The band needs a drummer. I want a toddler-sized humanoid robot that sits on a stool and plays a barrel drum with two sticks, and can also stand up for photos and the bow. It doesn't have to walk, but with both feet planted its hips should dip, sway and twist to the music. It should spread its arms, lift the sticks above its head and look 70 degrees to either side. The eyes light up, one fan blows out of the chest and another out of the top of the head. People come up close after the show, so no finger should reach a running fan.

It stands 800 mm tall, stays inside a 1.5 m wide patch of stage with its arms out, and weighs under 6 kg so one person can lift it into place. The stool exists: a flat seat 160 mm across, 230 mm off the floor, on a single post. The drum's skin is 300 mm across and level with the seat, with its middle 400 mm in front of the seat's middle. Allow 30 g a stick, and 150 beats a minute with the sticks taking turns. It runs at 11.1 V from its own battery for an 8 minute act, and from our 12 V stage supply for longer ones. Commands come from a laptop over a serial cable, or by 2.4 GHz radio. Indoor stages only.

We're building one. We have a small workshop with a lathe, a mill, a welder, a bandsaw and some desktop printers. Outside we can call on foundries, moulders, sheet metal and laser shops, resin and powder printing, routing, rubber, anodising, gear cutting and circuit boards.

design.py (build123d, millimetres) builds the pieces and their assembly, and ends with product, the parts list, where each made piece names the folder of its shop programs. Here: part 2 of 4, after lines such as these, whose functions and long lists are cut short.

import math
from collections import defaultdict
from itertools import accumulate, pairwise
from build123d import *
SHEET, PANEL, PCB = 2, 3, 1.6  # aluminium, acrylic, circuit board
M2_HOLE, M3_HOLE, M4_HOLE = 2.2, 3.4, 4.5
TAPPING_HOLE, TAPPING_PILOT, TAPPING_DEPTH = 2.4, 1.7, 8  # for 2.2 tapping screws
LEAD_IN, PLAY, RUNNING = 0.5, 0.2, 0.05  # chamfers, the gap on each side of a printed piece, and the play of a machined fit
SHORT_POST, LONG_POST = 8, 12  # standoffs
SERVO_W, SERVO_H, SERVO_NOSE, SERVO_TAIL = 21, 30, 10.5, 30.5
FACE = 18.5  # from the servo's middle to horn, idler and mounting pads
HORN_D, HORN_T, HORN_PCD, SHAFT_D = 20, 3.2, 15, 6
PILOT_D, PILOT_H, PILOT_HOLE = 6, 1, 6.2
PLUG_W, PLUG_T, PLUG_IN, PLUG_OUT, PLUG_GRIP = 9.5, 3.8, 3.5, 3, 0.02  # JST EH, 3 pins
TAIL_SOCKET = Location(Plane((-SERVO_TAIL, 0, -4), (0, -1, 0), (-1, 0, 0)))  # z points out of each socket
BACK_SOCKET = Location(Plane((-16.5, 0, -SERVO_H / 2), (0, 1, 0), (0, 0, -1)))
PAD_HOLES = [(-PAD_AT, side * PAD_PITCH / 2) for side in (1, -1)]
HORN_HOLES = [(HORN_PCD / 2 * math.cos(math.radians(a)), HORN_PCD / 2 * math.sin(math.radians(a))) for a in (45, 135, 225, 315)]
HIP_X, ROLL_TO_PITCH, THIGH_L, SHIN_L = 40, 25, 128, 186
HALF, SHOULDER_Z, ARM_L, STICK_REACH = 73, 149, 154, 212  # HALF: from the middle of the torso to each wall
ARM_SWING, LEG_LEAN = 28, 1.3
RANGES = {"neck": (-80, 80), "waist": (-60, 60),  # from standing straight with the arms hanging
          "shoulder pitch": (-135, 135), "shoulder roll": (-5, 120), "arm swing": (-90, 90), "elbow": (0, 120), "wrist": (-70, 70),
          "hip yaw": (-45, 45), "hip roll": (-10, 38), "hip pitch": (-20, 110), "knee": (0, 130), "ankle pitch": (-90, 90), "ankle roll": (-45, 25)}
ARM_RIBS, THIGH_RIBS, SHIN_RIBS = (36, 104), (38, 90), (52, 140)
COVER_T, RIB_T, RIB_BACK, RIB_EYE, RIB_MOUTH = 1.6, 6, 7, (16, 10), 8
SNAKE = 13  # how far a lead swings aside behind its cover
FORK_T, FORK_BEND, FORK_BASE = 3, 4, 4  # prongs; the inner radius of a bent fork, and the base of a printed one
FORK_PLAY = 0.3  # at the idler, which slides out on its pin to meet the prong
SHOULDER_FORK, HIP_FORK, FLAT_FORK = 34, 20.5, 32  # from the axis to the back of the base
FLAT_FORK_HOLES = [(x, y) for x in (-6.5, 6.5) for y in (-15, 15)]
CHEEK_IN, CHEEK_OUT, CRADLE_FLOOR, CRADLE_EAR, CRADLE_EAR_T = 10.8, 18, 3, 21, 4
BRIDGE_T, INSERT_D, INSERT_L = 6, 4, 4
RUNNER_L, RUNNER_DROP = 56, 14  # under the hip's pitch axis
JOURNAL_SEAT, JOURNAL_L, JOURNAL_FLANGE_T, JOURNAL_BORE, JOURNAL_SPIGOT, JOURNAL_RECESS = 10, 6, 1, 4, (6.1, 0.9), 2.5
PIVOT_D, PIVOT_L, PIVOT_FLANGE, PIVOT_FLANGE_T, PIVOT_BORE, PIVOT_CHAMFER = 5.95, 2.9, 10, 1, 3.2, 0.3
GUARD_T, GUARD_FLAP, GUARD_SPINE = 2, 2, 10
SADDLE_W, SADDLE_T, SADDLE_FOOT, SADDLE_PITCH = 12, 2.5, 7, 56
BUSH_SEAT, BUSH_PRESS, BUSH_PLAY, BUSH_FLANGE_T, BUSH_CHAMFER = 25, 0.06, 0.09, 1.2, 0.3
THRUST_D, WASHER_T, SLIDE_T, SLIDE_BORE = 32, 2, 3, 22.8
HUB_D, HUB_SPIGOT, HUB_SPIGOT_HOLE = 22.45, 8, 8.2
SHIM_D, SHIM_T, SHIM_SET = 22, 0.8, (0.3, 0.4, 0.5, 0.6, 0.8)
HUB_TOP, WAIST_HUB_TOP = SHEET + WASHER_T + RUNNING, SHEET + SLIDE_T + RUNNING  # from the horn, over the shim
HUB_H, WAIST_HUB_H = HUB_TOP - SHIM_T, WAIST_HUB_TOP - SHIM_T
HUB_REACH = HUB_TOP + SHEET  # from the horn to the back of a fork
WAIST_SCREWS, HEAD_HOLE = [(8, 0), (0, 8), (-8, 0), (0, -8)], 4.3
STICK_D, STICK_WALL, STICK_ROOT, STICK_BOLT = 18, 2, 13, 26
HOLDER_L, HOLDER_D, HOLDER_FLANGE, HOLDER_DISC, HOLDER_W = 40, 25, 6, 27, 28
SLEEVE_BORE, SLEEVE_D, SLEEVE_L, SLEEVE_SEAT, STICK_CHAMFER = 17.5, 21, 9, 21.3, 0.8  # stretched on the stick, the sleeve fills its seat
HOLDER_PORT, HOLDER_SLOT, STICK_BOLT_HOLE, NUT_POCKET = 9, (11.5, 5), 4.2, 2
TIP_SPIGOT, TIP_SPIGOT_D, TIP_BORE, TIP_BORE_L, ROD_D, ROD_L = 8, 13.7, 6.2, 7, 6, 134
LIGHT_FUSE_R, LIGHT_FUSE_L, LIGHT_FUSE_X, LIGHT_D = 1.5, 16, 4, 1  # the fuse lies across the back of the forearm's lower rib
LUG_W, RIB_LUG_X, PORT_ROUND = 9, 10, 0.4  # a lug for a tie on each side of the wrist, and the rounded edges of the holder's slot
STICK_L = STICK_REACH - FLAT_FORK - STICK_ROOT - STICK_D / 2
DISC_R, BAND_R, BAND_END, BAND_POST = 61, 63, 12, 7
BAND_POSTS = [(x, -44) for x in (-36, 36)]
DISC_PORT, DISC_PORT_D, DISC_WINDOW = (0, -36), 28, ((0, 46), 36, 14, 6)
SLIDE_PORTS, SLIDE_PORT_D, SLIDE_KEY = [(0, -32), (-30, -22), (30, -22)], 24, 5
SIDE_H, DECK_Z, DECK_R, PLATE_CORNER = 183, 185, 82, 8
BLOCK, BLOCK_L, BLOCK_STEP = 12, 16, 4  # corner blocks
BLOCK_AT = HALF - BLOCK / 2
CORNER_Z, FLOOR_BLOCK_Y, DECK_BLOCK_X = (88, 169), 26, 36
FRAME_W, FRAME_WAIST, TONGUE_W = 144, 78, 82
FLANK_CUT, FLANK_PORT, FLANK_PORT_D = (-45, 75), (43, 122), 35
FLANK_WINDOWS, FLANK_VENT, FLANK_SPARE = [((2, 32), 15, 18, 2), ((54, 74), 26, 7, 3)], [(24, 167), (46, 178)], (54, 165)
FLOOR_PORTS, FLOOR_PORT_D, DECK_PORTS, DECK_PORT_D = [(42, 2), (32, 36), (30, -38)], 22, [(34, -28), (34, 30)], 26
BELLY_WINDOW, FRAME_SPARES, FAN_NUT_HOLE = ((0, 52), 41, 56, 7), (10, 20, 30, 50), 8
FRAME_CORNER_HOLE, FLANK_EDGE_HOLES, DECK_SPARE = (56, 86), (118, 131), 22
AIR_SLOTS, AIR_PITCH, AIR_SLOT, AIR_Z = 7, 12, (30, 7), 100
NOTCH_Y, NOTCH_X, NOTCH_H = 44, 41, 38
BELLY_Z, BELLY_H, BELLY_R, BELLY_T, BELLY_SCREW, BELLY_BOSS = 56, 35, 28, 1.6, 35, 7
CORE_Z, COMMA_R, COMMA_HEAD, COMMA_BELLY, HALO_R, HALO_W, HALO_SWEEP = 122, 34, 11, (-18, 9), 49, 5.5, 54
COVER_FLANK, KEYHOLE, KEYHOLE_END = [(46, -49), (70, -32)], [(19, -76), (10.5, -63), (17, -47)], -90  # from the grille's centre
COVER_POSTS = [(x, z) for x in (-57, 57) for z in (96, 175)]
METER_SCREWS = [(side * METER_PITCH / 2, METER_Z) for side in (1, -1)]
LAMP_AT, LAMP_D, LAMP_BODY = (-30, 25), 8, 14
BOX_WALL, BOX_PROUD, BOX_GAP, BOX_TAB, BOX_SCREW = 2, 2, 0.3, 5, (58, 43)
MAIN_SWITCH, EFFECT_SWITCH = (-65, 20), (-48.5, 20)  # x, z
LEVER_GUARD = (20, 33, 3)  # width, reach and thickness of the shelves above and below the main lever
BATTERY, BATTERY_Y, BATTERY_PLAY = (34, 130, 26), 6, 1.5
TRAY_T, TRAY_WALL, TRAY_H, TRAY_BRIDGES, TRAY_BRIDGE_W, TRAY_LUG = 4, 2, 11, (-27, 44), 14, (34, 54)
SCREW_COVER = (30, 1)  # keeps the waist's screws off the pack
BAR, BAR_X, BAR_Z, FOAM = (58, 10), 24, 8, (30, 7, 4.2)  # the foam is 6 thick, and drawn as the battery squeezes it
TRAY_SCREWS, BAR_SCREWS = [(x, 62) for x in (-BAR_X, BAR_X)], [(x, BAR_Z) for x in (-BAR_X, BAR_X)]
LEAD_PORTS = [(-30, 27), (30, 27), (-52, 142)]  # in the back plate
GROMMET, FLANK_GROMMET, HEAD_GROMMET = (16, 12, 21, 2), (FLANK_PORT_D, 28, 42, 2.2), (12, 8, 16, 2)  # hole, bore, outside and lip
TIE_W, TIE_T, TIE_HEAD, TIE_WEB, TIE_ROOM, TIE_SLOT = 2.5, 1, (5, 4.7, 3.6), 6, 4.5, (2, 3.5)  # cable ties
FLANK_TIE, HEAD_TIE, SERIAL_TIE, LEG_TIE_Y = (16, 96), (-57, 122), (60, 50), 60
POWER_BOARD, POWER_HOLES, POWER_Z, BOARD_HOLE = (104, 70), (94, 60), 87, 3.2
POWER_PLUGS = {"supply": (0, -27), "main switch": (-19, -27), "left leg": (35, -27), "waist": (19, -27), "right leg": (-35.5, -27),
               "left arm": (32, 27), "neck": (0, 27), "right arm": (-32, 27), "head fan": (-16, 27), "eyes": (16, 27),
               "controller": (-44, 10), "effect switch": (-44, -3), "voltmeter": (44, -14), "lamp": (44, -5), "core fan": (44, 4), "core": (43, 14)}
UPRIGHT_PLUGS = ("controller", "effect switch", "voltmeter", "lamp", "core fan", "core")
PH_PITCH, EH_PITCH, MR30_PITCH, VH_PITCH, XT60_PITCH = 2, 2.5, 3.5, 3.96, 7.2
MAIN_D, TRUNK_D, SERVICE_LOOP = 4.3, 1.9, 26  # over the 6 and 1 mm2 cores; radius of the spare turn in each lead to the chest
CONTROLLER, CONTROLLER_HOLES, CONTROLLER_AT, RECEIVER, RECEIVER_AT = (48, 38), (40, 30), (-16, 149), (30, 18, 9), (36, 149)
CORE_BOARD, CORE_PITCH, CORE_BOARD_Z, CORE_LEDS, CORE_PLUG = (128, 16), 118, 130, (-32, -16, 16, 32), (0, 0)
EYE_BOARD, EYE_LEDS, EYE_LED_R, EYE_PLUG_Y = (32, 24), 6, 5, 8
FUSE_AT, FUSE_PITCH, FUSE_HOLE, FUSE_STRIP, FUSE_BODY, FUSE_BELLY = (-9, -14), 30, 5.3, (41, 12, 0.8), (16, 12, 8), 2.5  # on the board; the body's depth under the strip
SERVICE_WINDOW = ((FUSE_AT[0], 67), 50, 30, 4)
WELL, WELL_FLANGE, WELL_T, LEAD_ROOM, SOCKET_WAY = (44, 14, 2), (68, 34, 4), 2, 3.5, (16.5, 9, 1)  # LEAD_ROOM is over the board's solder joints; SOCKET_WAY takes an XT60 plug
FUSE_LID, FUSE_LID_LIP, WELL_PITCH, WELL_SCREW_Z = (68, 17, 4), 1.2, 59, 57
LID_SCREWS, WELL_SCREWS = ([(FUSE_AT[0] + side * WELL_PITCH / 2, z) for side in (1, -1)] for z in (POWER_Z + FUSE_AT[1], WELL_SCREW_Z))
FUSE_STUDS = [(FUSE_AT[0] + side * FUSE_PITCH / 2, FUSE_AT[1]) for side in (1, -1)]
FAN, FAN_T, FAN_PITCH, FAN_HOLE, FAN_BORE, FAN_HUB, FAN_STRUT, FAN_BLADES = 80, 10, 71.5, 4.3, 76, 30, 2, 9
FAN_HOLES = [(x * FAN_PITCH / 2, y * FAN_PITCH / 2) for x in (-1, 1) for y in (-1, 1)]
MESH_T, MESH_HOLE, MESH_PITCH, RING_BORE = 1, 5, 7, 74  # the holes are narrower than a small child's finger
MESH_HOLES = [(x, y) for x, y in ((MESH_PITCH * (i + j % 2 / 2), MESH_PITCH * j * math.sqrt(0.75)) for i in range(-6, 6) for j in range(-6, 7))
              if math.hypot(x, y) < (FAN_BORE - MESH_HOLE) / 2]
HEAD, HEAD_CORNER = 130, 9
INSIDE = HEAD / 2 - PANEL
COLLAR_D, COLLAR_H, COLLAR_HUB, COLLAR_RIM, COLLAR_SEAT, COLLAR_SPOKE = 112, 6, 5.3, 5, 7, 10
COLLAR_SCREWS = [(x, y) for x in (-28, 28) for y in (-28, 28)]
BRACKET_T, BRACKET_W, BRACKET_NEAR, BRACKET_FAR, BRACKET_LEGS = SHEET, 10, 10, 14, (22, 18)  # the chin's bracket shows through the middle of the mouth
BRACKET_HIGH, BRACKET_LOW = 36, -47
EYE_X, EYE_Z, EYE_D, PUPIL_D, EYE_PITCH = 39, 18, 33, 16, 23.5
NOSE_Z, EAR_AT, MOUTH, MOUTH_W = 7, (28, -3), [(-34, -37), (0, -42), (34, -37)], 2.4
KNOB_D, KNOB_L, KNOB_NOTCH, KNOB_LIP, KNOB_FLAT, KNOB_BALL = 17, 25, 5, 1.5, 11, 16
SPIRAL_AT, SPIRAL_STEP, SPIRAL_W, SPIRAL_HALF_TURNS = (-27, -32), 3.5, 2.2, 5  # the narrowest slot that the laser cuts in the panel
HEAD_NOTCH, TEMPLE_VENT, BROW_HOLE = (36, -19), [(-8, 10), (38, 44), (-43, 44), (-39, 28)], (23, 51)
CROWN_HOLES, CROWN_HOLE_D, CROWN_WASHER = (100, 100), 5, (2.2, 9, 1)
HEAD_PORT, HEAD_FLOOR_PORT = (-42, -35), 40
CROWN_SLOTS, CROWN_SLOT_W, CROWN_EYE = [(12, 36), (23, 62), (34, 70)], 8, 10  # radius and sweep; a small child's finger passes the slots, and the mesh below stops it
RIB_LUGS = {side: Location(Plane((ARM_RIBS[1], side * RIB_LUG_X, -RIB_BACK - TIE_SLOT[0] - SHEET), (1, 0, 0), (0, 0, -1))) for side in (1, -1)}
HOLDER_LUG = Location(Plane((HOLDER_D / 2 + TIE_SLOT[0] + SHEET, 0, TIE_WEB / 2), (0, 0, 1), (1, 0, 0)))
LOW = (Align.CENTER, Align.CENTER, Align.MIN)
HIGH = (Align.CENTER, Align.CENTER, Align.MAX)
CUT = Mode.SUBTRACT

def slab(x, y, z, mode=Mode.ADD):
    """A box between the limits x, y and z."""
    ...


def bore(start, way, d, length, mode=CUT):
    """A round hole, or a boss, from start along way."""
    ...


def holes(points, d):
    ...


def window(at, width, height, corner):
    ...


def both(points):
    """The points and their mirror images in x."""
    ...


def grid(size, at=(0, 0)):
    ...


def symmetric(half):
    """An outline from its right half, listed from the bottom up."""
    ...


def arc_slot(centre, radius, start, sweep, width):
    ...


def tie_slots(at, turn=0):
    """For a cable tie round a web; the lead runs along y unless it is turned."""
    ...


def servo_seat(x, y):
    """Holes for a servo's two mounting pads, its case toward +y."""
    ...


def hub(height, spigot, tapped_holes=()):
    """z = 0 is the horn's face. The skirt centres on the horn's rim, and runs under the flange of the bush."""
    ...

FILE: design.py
# ---------------------------------------------------------------- pelvis

def make_pelvis_disc():
    """Above and below the waist servo and the two hip yaw servos. A strap through the rear window ties it to the stool's post."""
    with BuildPart() as disc:
        with BuildSketch():
            Circle(DISC_R)
            for x in (-HIP_X, 0, HIP_X):
                holes([(x, 0)], BUSH_SEAT)
                servo_seat(x, 0)
            holes(BAND_POSTS, TAPPING_HOLE)
            holes([DISC_PORT], DISC_PORT_D)
            window(*DISC_WINDOW)
        extrude(amount=SHEET)
    return disc.part


def make_waist_band():
    """z = 0 is the top of the lower disc."""
    with BuildPart() as band:
        bore((0, 0, -SHEET), (0, 0, 1), 2 * BAND_R, 2 * FACE + 2 * SHEET, Mode.ADD)
        bore((0, 0, -SHEET), (0, 0, 1), 2 * (DISC_R + PLAY), 2 * FACE + 2 * SHEET)
        slab((-BAND_R, BAND_R), (-BAND_END, BAND_R), (-SHEET, 2 * FACE + SHEET), CUT)
        for x, y in BAND_POSTS:
            with Locations(Location((x, y, 0), (0, 0, math.degrees(math.atan2(y, x))))):
                Cylinder(BAND_POST / 2, 2 * FACE, align=LOW)
                Box(5, BAND_POST - 2, 2 * FACE, align=(Align.MIN, Align.CENTER, Align.MIN))
            bore((x, y, 0), (0, 0, 1), TAPPING_PILOT, TAPPING_DEPTH)
            bore((x, y, 2 * FACE), (0, 0, -1), TAPPING_PILOT, TAPPING_DEPTH)
    return band.part


def make_slide_disc():
    """Carries the torso, and catches the head when it tilts on its servo's shaft; the screw heads under it key it."""
    with BuildPart() as disc:
        with BuildSketch():
            Circle(DISC_R)
            Circle(SLIDE_BORE / 2, mode=CUT)
            holes([(x + across, -along) for x in (-HIP_X, 0, HIP_X) for along, across in PAD_HOLES] + BAND_POSTS + both([(SADDLE_PITCH / 2, 0)]), SLIDE_KEY)
            holes(SLIDE_PORTS, SLIDE_PORT_D)
        extrude(amount=SLIDE_T)
    return disc.part


def make_waist_hub():
    """Has the horn's four screws to itself, and four M3 threads for the torso's floor."""
    return hub(WAIST_HUB_H, SHIM_T + SHEET, WAIST_SCREWS)


# ---------------------------------------------------------------- torso

def make_torso_floor():
    with BuildPart() as floor:
        with BuildSketch():
            Circle(DECK_R)
            Rectangle(2 * HALF, 2 * HALF, mode=Mode.INTERSECT)
            holes([(0, 0)], HUB_SPIGOT_HOLE)
            holes(HORN_HOLES, HEAD_HOLE)  # the heads of the horn's screws clock it
            holes(WAIST_SCREWS, M3_HOLE)
            holes(grid((2 * BLOCK_AT, 2 * (FLOOR_BLOCK_Y - BLOCK_STEP))), M3_HOLE)
            holes(TRAY_SCREWS, TAPPING_HOLE)
            holes(both(FLOOR_PORTS), FLOOR_PORT_D)
        extrude(amount=SHEET)
    return floor.part


def make_neck_deck():
    with BuildPart() as deck:
        with BuildSketch():
            Circle(DECK_R)
            Rectangle(2 * HALF, 2 * HALF, mode=Mode.INTERSECT)
            Circle(BUSH_SEAT / 2, mode=CUT)
            servo_seat(0, 0)
            holes(both([(SADDLE_PITCH / 2, 0)]), TAPPING_HOLE)
            holes(grid((2 * (DECK_BLOCK_X - BLOCK_STEP), 2 * BLOCK_AT)) + both([(DECK_SPARE, -BLOCK_AT)]), M3_HOLE)
            holes([DISC_PORT] + both(DECK_PORTS), DECK_PORT_D)
        extrude(amount=SHEET)
    return deck.part


def make_side_plate():
    """x points to the robot's back."""
    cut_y, cut_z = FLANK_CUT
    with BuildPart() as plate:
        with BuildSketch() as outline:
            Polygon((cut_y, 0), (NOTCH_Y, 0), (NOTCH_Y, NOTCH_H), (HALF, NOTCH_H), (HALF, SIDE_H), (-HALF, SIDE_H), (-HALF, cut_z), (cut_y, cut_z), align=None)
            fillet(outline.vertices().group_by(Axis.Y)[-1], PLATE_CORNER)
            fillet([v for v in outline.vertices() if v.X < 0 and v.Y <= cut_z + 0.01], 4)
            holes([(0, SHOULDER_Z)], BUSH_SEAT)
            holes([(across, SHOULDER_Z + along) for along, across in PAD_HOLES] + [(-BLOCK_AT, z) for z in FLANK_EDGE_HOLES], M2_HOLE)
            holes(both([(SADDLE_PITCH / 2, SHOULDER_Z)]) + [BOX_SCREW, (-BELLY_SCREW, BELLY_Z)], TAPPING_HOLE)
            holes(both([FLANK_PORT]), FLANK_PORT_D)
            holes(both([(BLOCK_AT, z + BLOCK_STEP) for z in CORNER_Z] + [(FLOOR_BLOCK_Y + BLOCK_STEP, SHEET + BLOCK / 2), FLANK_SPARE]), M3_HOLE)
            holes([LAMP_AT], LAMP_D + PLAY)
            tie_slots(FLANK_TIE, 90)
            for opening in FLANK_WINDOWS:
                window(*opening)
            with BuildSketch(mode=CUT) as vent:
                Polygon(*symmetric(FLANK_VENT), align=None)
                fillet(vent.vertices(), 1.5)
        extrude(amount=SHEET)
    return plate.part


def chest_wall_holes():
    holes(both([(BLOCK_AT, z - BLOCK_STEP) for z in CORNER_Z] + [(DECK_BLOCK_X + BLOCK_STEP, DECK_Z - BLOCK / 2)]), M3_HOLE)


def make_chest_frame():
    with BuildPart() as frame:
        with BuildSketch() as outline:
            Polygon(*symmetric([(TONGUE_W / 2, 0), (TONGUE_W / 2, FRAME_WAIST), (FRAME_W / 2, FRAME_WAIST), (FRAME_W / 2, DECK_Z)]), align=None)
            fillet(outline.vertices().group_by(Axis.Y)[-1], PLATE_CORNER)
            fillet([v for v in outline.vertices() if v.Y <= FRAME_WAIST + 0.01], 3)
            chest_wall_holes()
            holes([(x, z + CORE_Z) for x, z in MESH_HOLES], MESH_HOLE)  # air for the fan, and no way for a finger to its back
            window(*BELLY_WINDOW)
            holes(both([(x, DECK_Z - BLOCK / 2) for x in FRAME_SPARES] + [(CORE_PITCH / 2, CORE_BOARD_Z), FRAME_CORNER_HOLE]) + COVER_POSTS, M3_HOLE)
            holes([(x, z + CORE_Z) for x, z in FAN_HOLES], FAN_NUT_HOLE)
            holes(METER_SCREWS, 2)  # tapped M2
            holes(both([(BELLY_SCREW, BELLY_Z)]), TAPPING_HOLE)
        extrude(amount=SHEET)
    return frame.part


def make_back_plate():
    with BuildPart() as plate:
        with BuildSketch() as outline:
            Polygon(*symmetric([(NOTCH_X, 0), (NOTCH_X, NOTCH_H), (FRAME_W / 2, NOTCH_H), (FRAME_W / 2, DECK_Z)]), align=None)
            fillet(outline.vertices().group_by(Axis.Y)[-1], PLATE_CORNER)
            chest_wall_holes()
            window((0, SHEET + TRAY_T + BATTERY[2] / 2 + 2), BATTERY[0] + 2 * BATTERY_PLAY + 1, BATTERY[2] + 6, 1)  # the battery slides out here
            window(*SERVICE_WINDOW)
            holes(LID_SCREWS + WELL_SCREWS, 3)  # tapped M3
            holes(LEAD_PORTS, GROMMET[0])
            tie_slots(HEAD_TIE)
            tie_slots(SERIAL_TIE)
            holes(grid(POWER_HOLES, (0, POWER_Z)) + grid(CONTROLLER_HOLES, CONTROLLER_AT) + BAR_SCREWS, M3_HOLE)
            holes([(-BOX_SCREW[0], BOX_SCREW[1])], TAPPING_HOLE)
            with Locations((0, AIR_Z)), GridLocations(AIR_PITCH, 0, AIR_SLOTS, 1):  # air for the chest fan
                SlotOverall(*AIR_SLOT, rotation=90, mode=CUT)
        extrude(amount=SHEET)
    return plate.part


def make_corner_block():
    with BuildPart() as block:
        Box(BLOCK, BLOCK, BLOCK_L)
        bore((-BLOCK / 2, 0, BLOCK_STEP), (1, 0, 0), 3, BLOCK)  # tapped M3
        bore((0, -BLOCK / 2, -BLOCK_STEP), (0, 1, 0), 3, BLOCK)
    return block.part


def make_saddle():
    """In the servo's own coordinates: straps its case to the plate at the horn's side, clear of the hub's skirt."""
    inner, back = SERVO_W / 2 + PLAY, -SERVO_H / 2
    with BuildPart() as saddle:
        with BuildSketch(Plane.YZ) as section:
            Polygon(*symmetric([(inner + SADDLE_T, back - SADDLE_T), (inner + SADDLE_T, FACE - SADDLE_FOOT), (SADDLE_PITCH / 2 + 4, FACE - SADDLE_FOOT), (SADDLE_PITCH / 2 + 4, FACE)]), align=None)
            fillet([v for v in section.vertices() if abs(v.X) < SADDLE_PITCH / 2], 2)
            Polygon(*symmetric([(inner, back), (inner, -back - 2 * LEAD_IN), (inner + 2 * LEAD_IN, -back), (THRUST_D / 2 + LEAD_IN, -back), (THRUST_D / 2 + LEAD_IN, FACE)]), align=None, mode=CUT)
        extrude(amount=SADDLE_W / 2, both=True)
        for side in (1, -1):
            bore((0, side * SADDLE_PITCH / 2, FACE), (0, 0, -1), TAPPING_PILOT, SADDLE_FOOT)
    return saddle.part


def make_chest_cover():
    """About the centre of the grille."""
    with BuildPart() as cover:
        with BuildSketch() as outline:
            Polygon(*symmetric([(TONGUE_W / 2, -CORE_Z), *COVER_FLANK, (HALF, DECK_Z - 1 - CORE_Z)]), align=None)
            fillet(outline.vertices().group_by(Axis.Y)[0], 3)
            fillet([v for v in outline.vertices() if v.Y > -CORE_Z / 2], 7)
            with BuildSketch(mode=Mode.PRIVATE) as comma:
                with BuildLine():
                    CenterArc((0, 0), COMMA_R, 90, 90)
                    CenterArc((0, COMMA_R - COMMA_HEAD), COMMA_HEAD, -90, 180)
                    ThreePointArc((0, COMMA_R - 2 * COMMA_HEAD), COMMA_BELLY, (-COMMA_R, 0))
                make_face()
            with PolarLocations(0, 3):
                add(comma.sketch, mode=CUT)
            for middle in (0, 90, 180, 270):
                arc_slot((0, 0), HALO_R, middle - HALO_SWEEP / 2, HALO_SWEEP, HALO_W)
            with BuildSketch(mode=CUT):  # the voltmeter's window
                with BuildLine():
                    mirror(ThreePointArc(*KEYHOLE), Plane.YZ)
                    Line(*both(KEYHOLE[-1:]))
                    left, right = both(KEYHOLE[:1])
                    ThreePointArc(left, (0, KEYHOLE_END), right)
                make_face()
                Circle(HALO_R, mode=CUT)
            holes(FAN_HOLES + [(x, z - CORE_Z) for x, z in COVER_POSTS], M3_HOLE)
        extrude(amount=PANEL)
    return cover.part


def make_belly_band():
    """The left one, in the torso's x and y; turned over, it is the right one."""
    reach = HALF - BELLY_SCREW + 5
    with BuildPart() as band:
        with BuildSketch():
            RectangleRounded(2 * HALF, 2 * HALF, BELLY_R)
            RectangleRounded(2 * (HALF - BELLY_T), 2 * (HALF - BELLY_T), BELLY_R - BELLY_T, mode=CUT)
            with Locations((HALF, -HALF)):
                Rectangle(reach, reach, align=(Align.MAX, Align.MIN), mode=Mode.INTERSECT)
        extrude(amount=BELLY_H / 2, both=True)
        for at, way in (((HALF, -BELLY_SCREW, 0), (-1, 0, 0)), ((BELLY_SCREW, -HALF, 0), (0, 1, 0))):
            bore(at, way, BELLY_BOSS, BELLY_BOSS, Mode.ADD)
            bore(at, way, TAPPING_PILOT, BELLY_BOSS)
    return band.part


def make_switch_box():
    """In the torso's coordinates: fills the notches at its lower right back corner."""
    outer, top = HALF + SHEET + BOX_PROUD, NOTCH_H - BOX_GAP
    with BuildPart() as box:
        slab((-outer, -NOTCH_X - BOX_GAP), (NOTCH_Y + BOX_GAP, outer), (SHEET + BOX_GAP, top))
        fillet(box.edges().filter_by(Axis.Z).group_by(Axis.Y)[-1], 1.5)
        slab((BOX_WALL - outer, -NOTCH_X - BOX_GAP - BOX_WALL), (NOTCH_Y, outer - BOX_WALL), (SHEET + BOX_GAP + BOX_WALL, top - BOX_WALL), CUT)
        slab((-HALF, BOX_TAB - HALF), (BOX_SCREW[0] - 6, HALF), (top, BOX_SCREW[1] + 4))  # tabs
        slab((-HALF, 6 - BOX_SCREW[0]), (HALF - BOX_TAB, HALF), (top, BOX_SCREW[1] + 4))
        bore((-HALF, BOX_SCREW[0], BOX_SCREW[1]), (1, 0, 0), TAPPING_PILOT, BOX_TAB)
        bore((-BOX_SCREW[0], HALF, BOX_SCREW[1]), (0, -1, 0), TAPPING_PILOT, BOX_TAB)
        width, reach, thick = LEVER_GUARD
        for side in (1, -1):  # shelves that take a knock before the main lever does
            end = MAIN_SWITCH[1] + side * (top - MAIN_SWITCH[1])
            slab((MAIN_SWITCH[0] - width / 2, MAIN_SWITCH[0] + width / 2), (outer - BOX_WALL, outer + reach), (end - side * thick, end))
        fillet(box.edges().filter_by(Axis.Z).group_by(Axis.Y)[-1], 5)
        for (x, z), d in ((MAIN_SWITCH, 12 + BOX_GAP), (EFFECT_SWITCH, 6 + BOX_GAP)):
            bore((x, outer, z), (0, -1, 0), d, BOX_WALL)
    return box.part


def make_battery_tray():
    """A tunnel on the torso floor, open to the back; foam under its bridges holds the pack down and lets it swell.
    Its lugs take the bar's screws and carry a post for each leg's lead."""
    inner, front, roof = BATTERY[0] / 2 + BATTERY_PLAY, BATTERY_Y - BATTERY[1] / 2, TRAY_T + BATTERY[2] + FOAM[2]
    outer, (post_x, lead_z) = inner + TRAY_WALL, LEAD_PORTS[1]
    post_top = lead_z - TIE_ROOM / 2 - SHEET
    with BuildPart() as tray:
        slab((-outer, outer), (front - TRAY_WALL, HALF), (0, TRAY_H))
        slab((-TRAY_LUG[0], TRAY_LUG[0]), (TRAY_LUG[1], HALF), (0, TRAY_H))
        for y in TRAY_BRIDGES:
            slab((-outer, outer), (y - TRAY_BRIDGE_W / 2, y + TRAY_BRIDGE_W / 2), (0, roof + TRAY_WALL))
        slab((-inner, inner), (front, HALF), (TRAY_T, roof), CUT)
        chamfer([e for e in tray.edges().filter_by(Axis.X) if abs(e.center().Z - roof) < 0.01], LEAD_IN)
        bore((0, 0, 0), (0, 0, 1), HUB_D + 2, TRAY_T)  # round the waist's screws
        bore((0, 0, TRAY_T), (0, 0, -1), SCREW_COVER[0] + 2 * LEAD_IN, SCREW_COVER[1])
        with Locations(*both([(post_x, LEG_TIE_Y)])):
            Box(TIE_WEB, 2 * (LEG_TIE_Y - TRAY_LUG[1]), post_top, align=LOW)
            with Locations((0, 0, post_top - SHEET)):
                Box(TIE_WEB, TIE_SLOT[1], TIE_SLOT[0], align=HIGH, mode=CUT)
        for x, y in TRAY_SCREWS:
            bore((x, y, 0), (0, 0, 1), TAPPING_PILOT, TAPPING_DEPTH)
        for x, z in BAR_SCREWS:
            bore((x, HALF, z - SHEET), (0, -1, 0), INSERT_D, INSERT_L + 2)
    return tray.part


def make_battery_bar():
    with BuildPart() as bar:
        with BuildSketch():
            SlotOverall(*BAR)
            holes(both([(BAR_X, 0)]), M3_HOLE)
        extrude(amount=SHEET)
    return bar.part


def from_behind(points):
    """Points of the back plate as they are seen from outside, about the main fuse."""
    return [(FUSE_AT[0] - x, z - POWER_Z - FUSE_AT[1]) for x, z in points]


def make_fuse_holder():
    """z = 0 is the back plate's outer face. It fills the window: only the fuse's well and the way to the supply's socket are open."""
    (middle, width, height, corner), (plug_x, plug_y) = SERVICE_WINDOW, POWER_PLUGS["supply"]
    middle, socket = from_behind([middle, (plug_x, POWER_Z + plug_y)])
    with BuildPart() as holder:
        with BuildSketch(), Locations(middle):
            RectangleRounded(width - 2 * PLAY, height - 2 * PLAY, corner - PLAY)
        extrude(amount=LEAD_ROOM - SHORT_POST - SHEET)
        chamfer(holder.edges().group_by(Axis.Z)[0], LEAD_IN)
        with BuildSketch():
            with Locations(middle):
                RectangleRounded(*WELL_FLANGE)
            holes(from_behind(LID_SCREWS + WELL_SCREWS), M3_HOLE)
        extrude(amount=WELL_T)
        with BuildSketch():
            RectangleRounded(*WELL)
            with Locations(socket):
                RectangleRounded(*SOCKET_WAY)
        extrude(amount=SHORT_POST + SHEET, both=True, mode=CUT)
        chamfer([e for wire in holder.faces().sort_by(Axis.Z)[-1].inner_wires() if len(wire.edges()) > 1 for e in wire.edges()], 0.3)
    return holder.part


def make_fuse_lid():
    """Its lip sits in the holder's well. The pack is unplugged before it comes off."""
    length, width, corner = WELL[0] - 2 * PLAY, WELL[1] - 2 * PLAY, WELL[2]
    with BuildPart() as lid:
        with BuildSketch():
            RectangleRounded(*FUSE_LID)
            holes(from_behind(LID_SCREWS), M3_HOLE)
        extrude(amount=WELL_T)
        chamfer(lid.faces().sort_by(Axis.Z)[-1].outer_wire().edges(), LEAD_IN)
        with BuildSketch():
            RectangleRounded(length, width, corner)
            RectangleRounded(length - 2 * FUSE_LID_LIP, width - 2 * FUSE_LID_LIP, corner - FUSE_LID_LIP, mode=CUT)
        extrude(amount=-WELL_T)
        chamfer(lid.faces().sort_by(Axis.Z)[0].outer_wire().edges(), 0.3)
    return lid.part


def circuit_board(size, screws, d):
    with BuildPart() as board:
        with BuildSketch():
            Rectangle(*size)
            holes(screws, d)
        extrude(amount=PCB)
    return board.part


def make_power_board():
    with BuildPart() as board:
        add(circuit_board(POWER_BOARD, grid(POWER_HOLES), BOARD_HOLE))
        with Locations(*FUSE_STUDS):  # plated
            Hole(FUSE_HOLE / 2)
    return board.part


def make_core_board():
    return circuit_board(CORE_BOARD, both([(CORE_PITCH / 2, 0)]), BOARD_HOLE)


def make_eye_board():
    return circuit_board(EYE_BOARD, both([(EYE_PITCH / 2, 0)]), M2_HOLE)


# ---------------------------------------------------------------- head

def make_collar():
    """The head's turntable; z = 0 is the horn's face."""
    with BuildPart() as collar:
        with BuildSketch(Plane.XY.offset(COLLAR_HUB)):
            Circle(COLLAR_D / 2)
            Circle(COLLAR_D / 2 - COLLAR_RIM, mode=CUT)
            Circle(HORN_D / 2 + COLLAR_RIM)
            with PolarLocations(0, 2, 45, 180):  # spokes
                Rectangle(COLLAR_D - COLLAR_RIM, COLLAR_SPOKE)
            holes(COLLAR_SCREWS, TAPPING_PILOT)
        extrude(amount=COLLAR_H)
        Cylinder(HORN_D / 2, COLLAR_HUB, align=LOW)
        chamfer(collar.edges().sort_by(Axis.Z)[0], 0.3)
        bore((0, 0, COLLAR_SEAT), (0, 0, 1), HORN_D + 0.5, COLLAR_H)
        for (x, y), d in [((0, 0), PILOT_HOLE)] + [(at, M2_HOLE) for at in HORN_HOLES]:
            bore((x, y, 0), (0, 0, 1), d, COLLAR_SEAT)
    return collar.part

def make_head_floor():
    with BuildPart() as floor:
        with BuildSketch():
            RectangleRounded(2 * INSIDE, 2 * INSIDE, 2)
            holes(COLLAR_SCREWS, TAPPING_HOLE)
            holes([(0, side * (INSIDE - BRACKET_FAR)) for side in (1, -1)], M2_HOLE)
            holes([(0, 0)], HEAD_FLOOR_PORT)
        extrude(amount=PANEL)
    return floor.part


def make_face_panel():
    with BuildPart() as face:
        with BuildSketch() as outline:
            Rectangle(HEAD, HEAD)
            fillet(outline.vertices().group_by(Axis.Y)[-1], HEAD_CORNER)
            fillet(outline.vertices().group_by(Axis.Y)[0], 2)
            holes(both([(EYE_X, EYE_Z)]), PUPIL_D)
            holes(both([(EYE_X + side * EYE_PITCH / 2, EYE_Z) for side in (1, -1)] + [BROW_HOLE]), M2_HOLE)
            holes(both([(INSIDE - BRACKET_NEAR, z) for z in (BRACKET_HIGH, BRACKET_LOW)]) + [(0, side * (INSIDE - BRACKET_NEAR)) for side in (1, -1)], M2_HOLE)
            holes([(0, NOSE_Z)], TAPPING_HOLE)
            SlotArc(Edge.make_three_point_arc(*MOUTH), MOUTH_W, mode=CUT)
        extrude(amount=PANEL)
    return face.part


def make_head_side():
    """x points to the robot's back."""
    half, (notch_y, notch_z) = HEAD / 2, HEAD_NOTCH
    with BuildPart() as side:
        with BuildSketch() as outline:
            Polygon((-INSIDE, -half), (notch_y, -half), (notch_y, notch_z), (INSIDE, notch_z), (INSIDE, half), (-INSIDE, half), align=None)
            fillet(outline.vertices().group_by(Axis.Y)[-1], HEAD_CORNER)
            fillet([v for v in outline.vertices() if v.X > 0 and v.Y <= notch_z + 0.01], 3)
            holes(both([(INSIDE - BRACKET_FAR, BRACKET_HIGH)]) + [(BRACKET_FAR - INSIDE, BRACKET_LOW)], M2_HOLE)
            holes([EAR_AT], TAPPING_HOLE)
            with BuildSketch(mode=CUT) as vent:
                Polygon(*TEMPLE_VENT, align=None)
                fillet(vent.vertices(), 1.5)
            for turn in range(SPIRAL_HALF_TURNS):  # spiral on the cheek
                arc_slot((SPIRAL_AT[0] + SPIRAL_STEP * (turn % 2), SPIRAL_AT[1]), SPIRAL_STEP * (turn + 1), 180 * (turn % 2), 180, SPIRAL_W)
        extrude(amount=PANEL)
    return side.part


def make_head_back():
    with BuildPart() as back:
        with BuildSketch() as outline:
            Rectangle(HEAD, HEAD)
            fillet(outline.vertices().group_by(Axis.Y)[-1], HEAD_CORNER)
            fillet(outline.vertices().group_by(Axis.Y)[0], 2)
            holes(both([(INSIDE - BRACKET_NEAR, BRACKET_HIGH)]) + [(0, side * (INSIDE - BRACKET_NEAR)) for side in (1, -1)], M2_HOLE)
            holes([HEAD_PORT], HEAD_GROMMET[0])
        extrude(amount=PANEL)
    return back.part


def make_head_top():
    with BuildPart() as top:
        with BuildSketch():
            RectangleRounded(2 * INSIDE, 2 * INSIDE, HEAD_CORNER)
            Circle(FAN_BORE / 2, mode=CUT)
            holes(FAN_HOLES, M3_HOLE)
            holes([(0, side * (INSIDE - BRACKET_FAR)) for side in (1, -1)], M2_HOLE)
            holes(grid(CROWN_HOLES), CROWN_HOLE_D)
        extrude(amount=PANEL)
    return top.part


def make_fan_mesh():
    """Rests on the fan's hub and struts where the air leaves, and on a ring under the head fan."""
    with BuildPart() as mesh:
        with BuildSketch():
            RectangleRounded(FAN, FAN, 4)
            holes(FAN_HOLES, M3_HOLE)
            holes(MESH_HOLES, MESH_HOLE)
        extrude(amount=MESH_T)
    return mesh.part


def make_fan_ring():
    """Keeps the lower mesh off the head fan's rotor."""
    with BuildPart() as ring:
        with BuildSketch():
            RectangleRounded(FAN, FAN, 4)
            Circle(RING_BORE / 2, mode=CUT)
            holes(FAN_HOLES, M3_HOLE)
        extrude(amount=PANEL)
    return ring.part


def make_crown_guard():
    with BuildPart() as guard:
        with BuildSketch():
            RectangleRounded(FAN + 4, FAN + 4, 6)
            holes(FAN_HOLES, M3_HOLE)
            holes([(0, 0)], CROWN_EYE)
            for radius, sweep in CROWN_SLOTS:
                for middle in (0, 90, 180, 270):
                    arc_slot((0, 0), radius, middle - sweep / 2, sweep, CROWN_SLOT_W)
        extrude(amount=SHEET)
    return guard.part


def make_head_bracket():
    """The outer corner is the y axis; the leg on z = 0 lies on the face or the back panel."""
    lying, standing = BRACKET_LEGS
    with BuildPart() as bracket:
        with BuildSketch(Plane.XZ) as section:
            Polygon((0, 0), (lying, 0), (lying, BRACKET_T), (BRACKET_T, BRACKET_T), (BRACKET_T, standing), (0, standing), align=None)
            fillet(section.vertices().sort_by_distance((BRACKET_T, BRACKET_T, 0))[0], BRACKET_T)
            fillet(section.vertices().sort_by_distance((0, 0, 0))[0], 2 * BRACKET_T)
        extrude(amount=BRACKET_W / 2, both=True)
        bore((BRACKET_NEAR, 0, 0), (0, 0, 1), 2, BRACKET_T)  # tapped M2
        bore((0, 0, BRACKET_FAR), (1, 0, 0), 2, BRACKET_T)
    return bracket.part


def make_eye_ring():
    with BuildPart() as ring:
        with BuildSketch():
            Circle(EYE_D / 2)
            Circle(PUPIL_D / 2, mode=CUT)
            holes(both([(EYE_PITCH / 2, 0)]), M2_HOLE)
        extrude(amount=PANEL)
    return ring.part


def make_knob():
    """Nose and ears; the notch at +y carries the glasses."""
    with BuildPart() as knob:
        Cylinder(KNOB_D / 2, KNOB_L, align=LOW)
        fillet(knob.edges().sort_by(Axis.Z)[-1], KNOB_D / 2 - 0.5)
        with BuildSketch(Plane.YZ):
            with BuildLine():
                clear = KNOB_D / 2 + 1
                Polyline((clear, KNOB_BALL), (clear, KNOB_LIP), (KNOB_NOTCH + 1, KNOB_LIP), (KNOB_NOTCH, KNOB_LIP + 1), (KNOB_NOTCH, KNOB_FLAT))
                TangentArc((KNOB_NOTCH, KNOB_FLAT), (clear, KNOB_BALL), tangent=(0, 1))
            make_face()
        extrude(amount=KNOB_D, both=True, mode=CUT)
        bore((0, 0, 0), (0, 0, 1), TAPPING_PILOT, TAPPING_DEPTH)
    return knob.part


# ---------------------------------------------------------------- where each copy stands, on which body, and how it goes in

PLACES, BODIES = defaultdict(list), {"pelvis": []}
JOINS, JOINTS, DRIVES, TOOLS, CABLES = [], [], [], [], []
X, Y, Z = Vector(1, 0, 0), Vector(0, 1, 0), Vector(0, 0, 1)
SERVOS = {"Leg servo": (2.0, 4.1, 350), "Arm servo": (1.5, 3.0, 500)}  # lasting and stall N m, degrees a second
BLACK_BUS, WHITE_BUS, PAIR = ("black", "black", "black"), ("white", "red", "white"), ("red", "black")  # a bus: signal, supply, ground


def frame(origin, x_dir, z_dir):
    return Location(Plane(origin, x_dir, z_dir))


def facing(origin, z_dir):
    return Location(Plane(origin, z_dir=z_dir))


def point(at, p=(0, 0, 0)):
    return [round(v, 3) for v in (at * Pos(*p)).position]


def way(at, v=Z):
    return [round(c, 6) for c in ((at * Pos(*v)).position - at.position).normalized()]


def last(piece):
    return f"{piece}-{len(PLACES[piece])}"


def copy(piece, at, body):
    PLACES[piece].append(at)
    BODIES.setdefault(body, []).append(name := last(piece))
    return name


def put(names, direction, travel=30):
    return [{"put": [names] if isinstance(names, str) else list(names), "from": direction, "travel": travel}]


def first(names):
    return [{"put": [names] if isinstance(names, str) else list(names)}]


def group(name, steps, direction, travel):
    return [{"group": name, "steps": steps}] + put("@" + name, direction, travel)


def screws(piece, at, points, body, travel=18):
    """Screws or nuts that bear on the plane z = 0 of at, and come from its +z."""
    return put([copy(piece, at * Pos(*p), body) for p in points], way(at), travel)


def flipped(at, z=0):
    """The plane at height z of at, seen from below; x stays."""
    return at * Pos(0, 0, z) * Rot(180, 0, 0)


def mirrored(points):
    return [(x, -y) for x, y in points]


def span(axis, posed=0):
    """An axis's range, measured from the angle at which it is posed."""
    return [round(limit - posed, 1) for limit in RANGES[axis]]


def servo(kind, joint, at, on, moves, axis, limits, case_moves=False, idler=False, turn=0, **more):
    """A servo with its joint and drive, the horn turned so far in the pose; gives the two copies."""
    case_body, horn_body = (moves, on) if case_moves else (on, moves)
    pair = [copy(f"{kind} case", at, case_body), copy(f"{kind} horn and idler" if idler else f"{kind} horn", at * Rot(0, 0, turn), horn_body)]
    rated, peak, speed = SERVOS[kind]
    JOINTS.append({"name": joint, "type": "hinge", "on": on, "moves": moves, "at": point(at), "axis": axis, "range": limits, **more})
    DRIVES.append({"joint": joint, "by": pair[::-1] if case_moves else pair, "rated": rated, "peak": peak, "speed": speed, "brake": False})
    return pair


def plug_in(case, at, body, socket=TAIL_SOCKET):
    name = copy("Servo plug", at * socket, body)
    JOINS.append([name, case, "press"])  # a friction lock that a hand undoes
    return put(name, way(at * socket), 8)


def insert_in(host, at, body):
    name = copy("Insert", at, body)
    JOINS.append([name, host, "press"])  # knurled and melted in
    return put(name, way(at), 8)


def tie_on(host, at, body="torso"):
    """A cable tie that takes the pull off the plugs; at lies on the web, with z toward the leads."""
    name = copy("Cable tie", at, body)
    JOINS.append([name, host, "tie"])
    return [{"put": [name], "in_place": "tied"}]


def plug_end(at, body, socket=TAIL_SOCKET):
    """Where a lead reaches the plug of the servo at that place."""
    return [body, point(at * socket, (0, 0, PLUG_OUT)), way(at * socket, -Z), EH_PITCH * Vector(way(at * socket, X))]


def via(at, body, p, direction, out=1, flat=False):
    """A point on a lead's way; flat: a trunk's cores lie side by side along x there."""
    return [body, point(at, (out * p[0], p[1], p[2])), way(at, (out * direction[0], direction[1], direction[2])), *[TRUNK_D * Vector(way(at, X))] * flat]


def inside(p, direction, s=1):
    return via(TORSO, "torso", p, direction, s)


def header(name, shift=0):
    """Where a lead leaves the power board."""
    x, y = POWER_PLUGS[name]
    pitch = {"arm": MR30_PITCH, "leg": MR30_PITCH, "waist": VH_PITCH, "neck": VH_PITCH, "controller": PH_PITCH, "voltmeter": PH_PITCH, "lamp": PH_PITCH}.get(name.split()[-1], EH_PITCH)
    row = Vector(way(POWER_AT, Y if name in UPRIGHT_PLUGS else X))
    return ["torso", list(Vector(point(POWER_AT, (x, y, PCB))) + shift * row), way(POWER_AT), pitch * row]


def lead(points, colours, d=1.3, splices=()):
    """Cores side by side. A point is body, place and direction, and at a plug the step from pin to pin.
    The cores are cut at the points whose numbers are in splices; gives those points, for the leads that are crimped in there."""
    before = Vector(points[0][2])
    beside, cores, laid = Plane((0, 0, 0), z_dir=before).x_dir, [[] for _ in colours], []
    for body, at, direction, *pins in points:
        along = Vector(direction)
        beside -= (before + along) * beside.dot(along) / max(1 + before.dot(along), 0.01)  # the ribbon bends, but doesn't twist
        step = pins[0] * (math.copysign(1, beside.dot(pins[0])) if laid else 1) if pins else beside * d
        for k, core in enumerate(cores):
            core.append([body, [round(c, 3) for c in Vector(at) + step * (k - (len(cores) - 1) / 2)], direction])
        before, beside = along, step.normalized()
        laid.append([body, at, direction, step])
    for start, end in pairwise([0, *(splices or [len(points) - 1])]):
        CABLES.extend({"d": d, "finish": f"{colour} plastic", "through": core[start:end + 1]} for colour, core in zip(colours, cores))
    return [laid[k] for k in splices]


def trunk(stretches, colours):
    """A limb's heavy lead, in stretches that each end at a splice; gives the splices."""
    return lead([p for stretch in stretches for p in stretch], colours, TRUNK_D, [k - 1 for k in accumulate(map(len, stretches))])


def through_ribs(link, body, ribs, bends):
    """A trunk's way through both ribs of a cover. It snakes between them, and the joint draws that slack out."""
    step = (ribs[1] - ribs[0]) / (bends + 1)
    return [via(link, body, (SNAKE * (-1) ** k * (0 < k <= bends), -1, -ribs[0] - k * step), (0, 0, -1), flat=True) for k in range(bends + 2)]


def plate_place(link, side):
    return link * frame((side * FACE, 0, 0), -Z, side * X)


def cover_place(link):
    return link * frame((0, 0, 0), -Z, -Y)


def cover_on(piece, link, ribs, body):
    steps = put(copy(piece, cover_place(link), body), way(link, -Y), 30)
    for side in (1, -1):
        steps += screws("Tapping screw 8", plate_place(link, side) * Pos(0, 0, SHEET), [(x, 0) for x in ribs], body)
    return steps


def fork_screws(at, body):
    """Holds a fork on the horn and idler of the servo at that place."""
    top = at * Pos(0, 0, FACE + FORK_T)
    return (put(copy("Horn plate", top, body), way(at), 10) + screws("Screw M2x8", top * Pos(0, 0, SHEET), HORN_HOLES, body)
            + screws("Screw M2x6", flipped(at, -FACE - FORK_PLAY - FORK_T), HORN_HOLES[::2], body))


def plate_screws(at, side, body, on_horn):
    """Holds a plate on the horn (side 1) or the idler (-1) of the servo at that place, or on its pads."""
    seat = at * Pos(0, 0, FACE + SHEET) if side > 0 else flipped(at, -FACE - SHEET)
    if on_horn:
        return screws("Screw M2x5", seat, HORN_HOLES if side > 0 else HORN_HOLES[::2], body)
    return screws("Screw M2x6", seat, PAD_HOLES, body)


class TwoAxis:
    """Shoulder, hip or ankle: a roll servo in a cradle, and outboard of it the pitch servo that drives the link's outer plate.
    at: the roll axis is its y, the link hangs toward its -z, outboard is out * x."""

    def __init__(self, at, out, body, cradle, guard):
        self.at, self.out, self.body, self.cradle, self.guard = at, out, body, cradle, guard
        self.roll = at * frame((0, 0, 0), Z, -Y)
        self.pitch = at * frame((out * (2 * FACE + SHEET), 0, -ROLL_TO_PITCH), -Z, -out * X)
        self.cheek = at * facing((-out * CHEEK_OUT, 0, -ROLL_TO_PITCH), -out * X)

    def outer_half(self, roll_pair, pitch_pair, plate, link_body, turn):
        at, out, body = self.at, self.out, self.body
        cradle = copy(self.cradle, at * Rot(0, 0, 90 - 90 * out), body)
        inward, journal = way(self.pitch), self.pitch * Rot(0, 0, turn) * Pos(0, 0, FACE + SHEET)
        return (first(pitch_pair) + put(plate, inward, 10) + put(copy("Horn journal", journal, link_body), inward, 10) + screws("Screw M2x6", journal * Pos(0, 0, JOURNAL_FLANGE_T), HORN_HOLES, link_body)
                + put(cradle, inward, 20) + insert_in(cradle, self.cheek, body) + screws("Screw M2x10", self.pitch * Pos(0, 0, FACE + BRIDGE_T), PAD_HOLES, body, 45)
                + put(roll_pair, way(at), 45) + screws("Screw M2x8", self.roll * Pos(0, 0, FACE + CRADLE_EAR_T), PAD_HOLES, body)
                + screws("Screw M2x8", flipped(self.roll, -FACE - CRADLE_EAR_T), PAD_HOLES, body)
                + put(copy(self.guard, self.pitch, body), way(self.pitch, -Z), 30) + screws("Screw M2x6", flipped(self.pitch, -FACE - GUARD_T), PAD_HOLES, body)
                + plug_in(roll_pair[0], self.roll, body, BACK_SOCKET) + plug_in(pitch_pair[0], self.pitch, body))

    def pivot(self):
        return put(copy("Pivot bush", self.cheek, self.body), way(self.cheek), 8) + screws("Screw M3x8", self.cheek * Pos(0, 0, PIVOT_L + PIVOT_FLANGE_T), [(0, 0)], self.body, 10)

    def via(self, p, direction, flat=False):
        return via(self.at, self.body, p, direction, self.out, flat)

    def drops(self, to_pitch, to_roll, colours):
        """From the trunk behind the cradle to the tail of the pitch servo, and to the back of the roll servo."""
        lead([*to_pitch, self.via((43, 10, 14.5), (0, -1, 0), True), plug_end(self.pitch, self.body)], colours)
        lead([*to_roll, plug_end(self.roll, self.body, BACK_SOCKET)], colours)


ANKLE_Z = SHEET + FLAT_FORK
HIP_Z = ANKLE_Z + (2 * ROLL_TO_PITCH + THIGH_L + SHIN_L) * math.cos(math.radians(LEG_LEAN))
PELVIS = Pos(0, 0, HIP_Z + HIP_FORK + HUB_REACH + FACE)  # the middle of its three servos
TORSO = PELVIS * Pos(0, 0, FACE + WAIST_HUB_TOP)
NECK = TORSO * frame((0, 0, DECK_Z - FACE), -Y, Z)
HEAD_AT = TORSO * Pos(0, 0, DECK_Z + COLLAR_HUB + COLLAR_H + HEAD / 2)
WAIST = PELVIS * frame((0, 0, 0), -Y, Z)
SIDES = {1: "left", -1: "right"}
LEG_ASIDE = {s: {f"{SIDES[-s]} hip roll": 20} for s in SIDES}  # a leg turns or swings inward once the other has made room


def hip_yaw_place(s):
    return PELVIS * frame((s * HIP_X, 0, 0), -Y, -Z)


def shoulder_pitch_place(s):
    return TORSO * frame((s * (HALF - FACE), 0, SHOULDER_Z), Z, s * X)


def bush_in(plate, at, body):
    """Into the plate in front of the servo at that place."""
    name = copy("Hub bush", flipped(at, FACE), body)
    JOINS.append([name, plate, "press"])
    return put(name, way(at, -Z), 8)


def hub_in(plate, at, fixed, moving):
    return bush_in(plate, at, fixed) + put(copy("Fork hub", at * Pos(0, 0, FACE), moving), way(at, -Z), 15)


def hub_fork_on(piece, at, fork_at, reach, fixed, moving):
    """Washer, the shim that suits it, thrust disc and fork onto the hub of the servo at that place."""
    return (put(copy("Slide washer", at * Pos(0, 0, FACE + SHEET), fixed), way(at), 10) + put(copy("Hub shim", at * Pos(0, 0, FACE + HUB_H), moving), way(at), 10)
            + put(copy("Thrust disc", at * Pos(0, 0, FACE + HUB_TOP), moving), way(at), 10) + put(copy(piece, fork_at, moving), way(at), 10)
            + screws("Screw M2x12", at * Pos(0, 0, FACE + HUB_REACH + FORK_T), HORN_HOLES, moving, reach + 25))


def leg(s):
    side = SIDES[s]
    yaw_b, hip_b, thigh_b, shin_b, ankle_b, foot_b = (f"{side} {n}" for n in ("hip fork", "hip", "thigh", "shin", "ankle", "foot"))
    hip_at = Pos(s * HIP_X, 0, HIP_Z) * Rot(0, s * LEG_LEAN, 0)
    thigh = hip_at * Pos(0, 0, -ROLL_TO_PITCH)
    shin = thigh * Pos(0, 0, -THIGH_L)
    ankle_at = shin * Pos(0, 0, -SHIN_L - ROLL_TO_PITCH) * Rot(0, 180, 0)
    foot = Pos(ankle_at.position)
    hip, ankle = TwoAxis(hip_at, s, hip_b, "Hip cradle", "Leg servo guard"), TwoAxis(ankle_at, -s, ankle_b, "Leg cradle", "Leg servo guard")
    knee = shin * frame((0, 0, 0), Z, s * X)
    forward, outward = way(thigh, -X), way(thigh, s * X)
    inward = way(thigh, -s * X)

    hip_roll = servo("Leg servo", f"{side} hip roll", hip.roll, yaw_b, hip_b, [0, -s, 0], span("hip roll", -LEG_LEAN), True, True, s * LEG_LEAN, after=LEG_ASIDE[s])
    hip_pitch = servo("Leg servo", f"{side} hip pitch", hip.pitch, hip_b, thigh_b, forward, span("hip pitch"))
    knee_pair = servo("Leg servo", f"{side} knee", knee, thigh_b, shin_b, way(thigh, X), span("knee"), True, True)
    ankle_pitch = servo("Leg servo", f"{side} ankle pitch", ankle.pitch, shin_b, ankle_b, forward, span("ankle pitch"), True)
    ankle_roll = servo("Leg servo", f"{side} ankle roll", ankle.roll, ankle_b, foot_b, [0, -s, 0], span("ankle roll", LEG_LEAN), idler=True, turn=s * LEG_LEAN)

    steps = ankle.outer_half(ankle_roll, ankle_pitch, copy("Shin plate", plate_place(shin, s), shin_b), shin_b, 0)
    steps += put(knee_pair, inward, 10) + plate_screws(knee, 1, shin_b, False) + plug_in(knee_pair[0], knee, shin_b)
    steps += put(copy("Shin plate", plate_place(shin, -s), shin_b), inward, 10) + plate_screws(knee, -1, shin_b, False) + ankle.pivot()
    steps += group(f"{side} hip block", hip.outer_half(hip_roll, hip_pitch, copy("Thigh plate", plate_place(thigh, s), thigh_b), thigh_b, 0), outward, 10)
    steps += plate_screws(knee, 1, thigh_b, True) + put(copy("Thigh plate", plate_place(thigh, -s), thigh_b), inward, 10) + plate_screws(knee, -1, thigh_b, True) + hip.pivot()
    steps += cover_on("Shin cover", shin, SHIN_RIBS, shin_b) + cover_on("Thigh cover", thigh, THIGH_RIBS, thigh_b)
    sole = foot * Pos(0, 0, -FLAT_FORK - SHEET / 2) * Rot(0, 90 - 90 * s, 0) * Pos(0, 0, -SHEET / 2)
    foot_steps = (first(copy("Sole", sole, foot_b)) + put(copy("Ankle fork", foot * Rot(0, 180, 0), foot_b), [0, 0, 1], 10)
                  + screws("Screw M2x6", foot * Pos(0, 0, FORK_BASE - FLAT_FORK), FLAT_FORK_HOLES, foot_b, 50))
    steps += group(f"{side} foot", foot_steps, [0, 0, -1], 30) + fork_screws(ankle.roll * Rot(0, 0, s * LEG_LEAN), foot_b)

    (port_x, port_z), under = LEAD_PORTS[1], -(SERVO_TAIL + CRADLE_FLOOR + ROLL_TO_PITCH + RUNNER_DROP) / 2
    at_yaw, at_pitch, at_roll, at_knee, at_ankle = trunk([
        [header(f"{side} leg"), inside((34, 40, 44), (0, 0, -1), s), *[via(TORSO, "torso", (port_x, y, port_z - 1), (0, 1, 0), s, True) for y in (LEG_TIE_Y - 4, HALF + SHEET)],
         via(PELVIS, "pelvis", (40, 112, 14), (0, 0, -1), s), via(PELVIS, "pelvis", (42, 80, -10), (0.1, -1, -0.2), s)],
        [via(PELVIS, "pelvis", (60, 60, -26), (1, -0.4, -0.7), s), hip.via((38, 52, -2), (0, -0.1, -1))],
        [hip.via((20, 50, -24), (-1, 0, -0.3))],
        [hip.via((3, 38, -34), (-0.4, -1, -0.3)), hip.via((0, 20, under), (0, -1, 0), True), *through_ribs(thigh, thigh_b, THIGH_RIBS, 2),
         via(thigh, thigh_b, (0, 22, 6 - THIGH_L), (0, 0.4, -1), s, True), via(shin, shin_b, (0, 23, -24), (0, -0.2, -1), s, True)],
        [*through_ribs(shin, shin_b, SHIN_RIBS, 3), via(shin, shin_b, (0, 24, -160), (0, 1, -0.6), s, True), ankle.via((0, 36, -32), (0, 0, 1), True)]], WHITE_BUS)
    lead([at_yaw, plug_end(hip_yaw_place(s), "pelvis")], WHITE_BUS)
    spare = hip.via((42, 44, -105), (1, -0.3, 0)) if s > 0 else hip.via((46, 42, -22), (0.6, -1, 0))  # on the left it hangs beside the thigh
    hip.drops([at_pitch, spare, hip.via((52, 28, -4), (0, -0.3, 1))], [at_roll, hip.via((4, 38, -20), (-0.5, -1, 0.4))], WHITE_BUS)
    lead([at_knee, via(shin, shin_b, (-2, 10, -42), (0, -1, 0), s, True), plug_end(knee, shin_b)], WHITE_BUS)
    ankle.drops([at_ankle, ankle.via((24, 34, 2), (1, -0.2, 0.7))], [at_ankle], BLACK_BUS)
    return group(f"{side} leg", steps, [0, 0, -1], 30) + fork_screws(hip.roll * Rot(0, 0, s * LEG_LEAN), yaw_b)


def hand(side, at, s):
    """The red fork with holder and stick; at is the wrist, the stick toward its -z."""
    body, fork_at = f"{side} stick", at * frame((0, 0, 0), Y, -Z)
    base = fork_at * Pos(0, 0, FLAT_FORK)
    end, along = base * Pos(0, 0, STICK_ROOT + STICK_L), way(base)
    holder, sleeve, stick = copy("Stick holder", base, body), copy("Stick sleeve", base * Pos(0, 0, HOLDER_L - SLEEVE_L), body), copy("Stick", base * Pos(0, 0, STICK_ROOT), body)
    tip, rod = copy("Stick tip", end, body), copy("Light rod", flipped(end, TIP_BORE_L - TIP_SPIGOT), body)
    spacer = copy("Rod spacer", end * Pos(0, 0, TIP_BORE_L - TIP_SPIGOT - ROD_L), body)  # steadies the rod's far end in the tube
    JOINS.extend([[sleeve, stick, "press"], [tip, stick, "glue"], [rod, tip, "glue"], [spacer, rod, "press"]])
    TOOLS.append({"on": tip, "at": point(end, (0, 0, STICK_D / 2)), "payload_kg": 0.03})
    bolt = base * facing((0, s * HOLDER_W / 2, STICK_BOLT), s * Y)
    nuts = [copy("Nut M2", base * Pos(x, y, HOLDER_FLANGE - NUT_POCKET), body) for x, y in FLAT_FORK_HOLES]
    steps = (first(holder) + put(nuts, along, 5) + put(copy("Wrist fork", fork_at * Rot(0, 0, 90 + 90 * s), body), way(base, -Z), 10)
             + screws("Screw M2x10", flipped(base, -FORK_BASE), FLAT_FORK_HOLES, body, 50)
             + group(f"{side} stick", first(tip) + put(rod, way(base, -Z), 12) + put(spacer, way(base, -Z), 10) + put(stick, way(base, -Z), STICK_L) + put(sleeve, way(base, -Z), 30), along, 35)
             + screws("Screw M4x35", bolt, [(0, 0)], body, 40) + put(copy("Lock nut M4", flipped(bolt, -HOLDER_W), body), way(bolt, -Z), 12)
             + tie_on(holder, base * HOLDER_LUG, body))
    return group(f"{side} hand", steps, along, 30)


def stick_light(fore, fore_b, hand_b, s, splice):
    """The trunk's supply and ground run on to a fuse. From there a thin pair loops over the wrist, between a tie on the forearm and one on the holder."""
    def on_forearm(p, direction):
        return via(fore, fore_b, p, direction, s)

    def on_hand(p, direction):
        return via(fore * Pos(0, 0, -ARM_L - FLAT_FORK), hand_b, p, direction, s)

    lug, y, z = cover_place(fore) * RIB_LUGS[s], RIB_BACK + TIE_SLOT[0] + SHEET + TIE_ROOM / 2, -ARM_RIBS[1]
    fuse = copy("Light fuse", fore * frame((s * LIGHT_FUSE_X, y, z), Z, X), fore_b)
    steps = put(fuse, way(lug), 10) + tie_on(last("Forearm cover"), lug, fore_b)
    JOINS.append([last("Cable tie"), fuse, "tie"])

    (_, at, heading, step), across = splice, Vector(way(fore))
    inlet, outlet = (on_forearm((LIGHT_FUSE_X + side * LIGHT_FUSE_L / 2, y, z), (1, 0, 0)) for side in (-1, 1))
    lead([[fore_b, list(Vector(at) + step / 2), heading, step], on_forearm((-6, 0, z - 13), (-1, 0.3, -0.7)), on_forearm((-14, 6, z - 14), (-0.7, 1, 0.5)),
          on_forearm((-15, 12, z - 8), (0.4, 0.5, 1)), [*inlet, TRUNK_D * across]], PAIR, TRUNK_D)
    tie_y, tie_z = HOLDER_LUG.position.X + TIE_ROOM / 2, -HOLDER_LUG.position.Z
    lead([[*outlet, LIGHT_D * across], on_forearm((27, 18, z - 7), (1, 0.5, -1)), on_forearm((38, 24, -140), (0, 0, -1)), on_hand((26, 24, 6), (-1, -0.3, -1)),
          *[on_hand((side * LUG_W / 2, tie_y, tie_z), (-1, 0, 0)) for side in (1, -1)], on_hand((-10, tie_y - 3, tie_z - 4.5), (0, -0.6, -1)),
          on_hand((-4.5, 13, -HOLDER_PORT - 2), (1, -0.2, 0.1)), on_hand((0, 7.5, -HOLDER_PORT - 1), (0.1, -1, -0.1)), on_hand((0, 3, -16), (0, 0, -1)),
          on_hand((0, 4.4, -STICK_BOLT), (0, 0, -1)), on_hand((0, 1, ROD_L + 1 + STICK_D / 2 + FLAT_FORK - STICK_REACH), (0, 0, -1))], PAIR, LIGHT_D)
    return steps
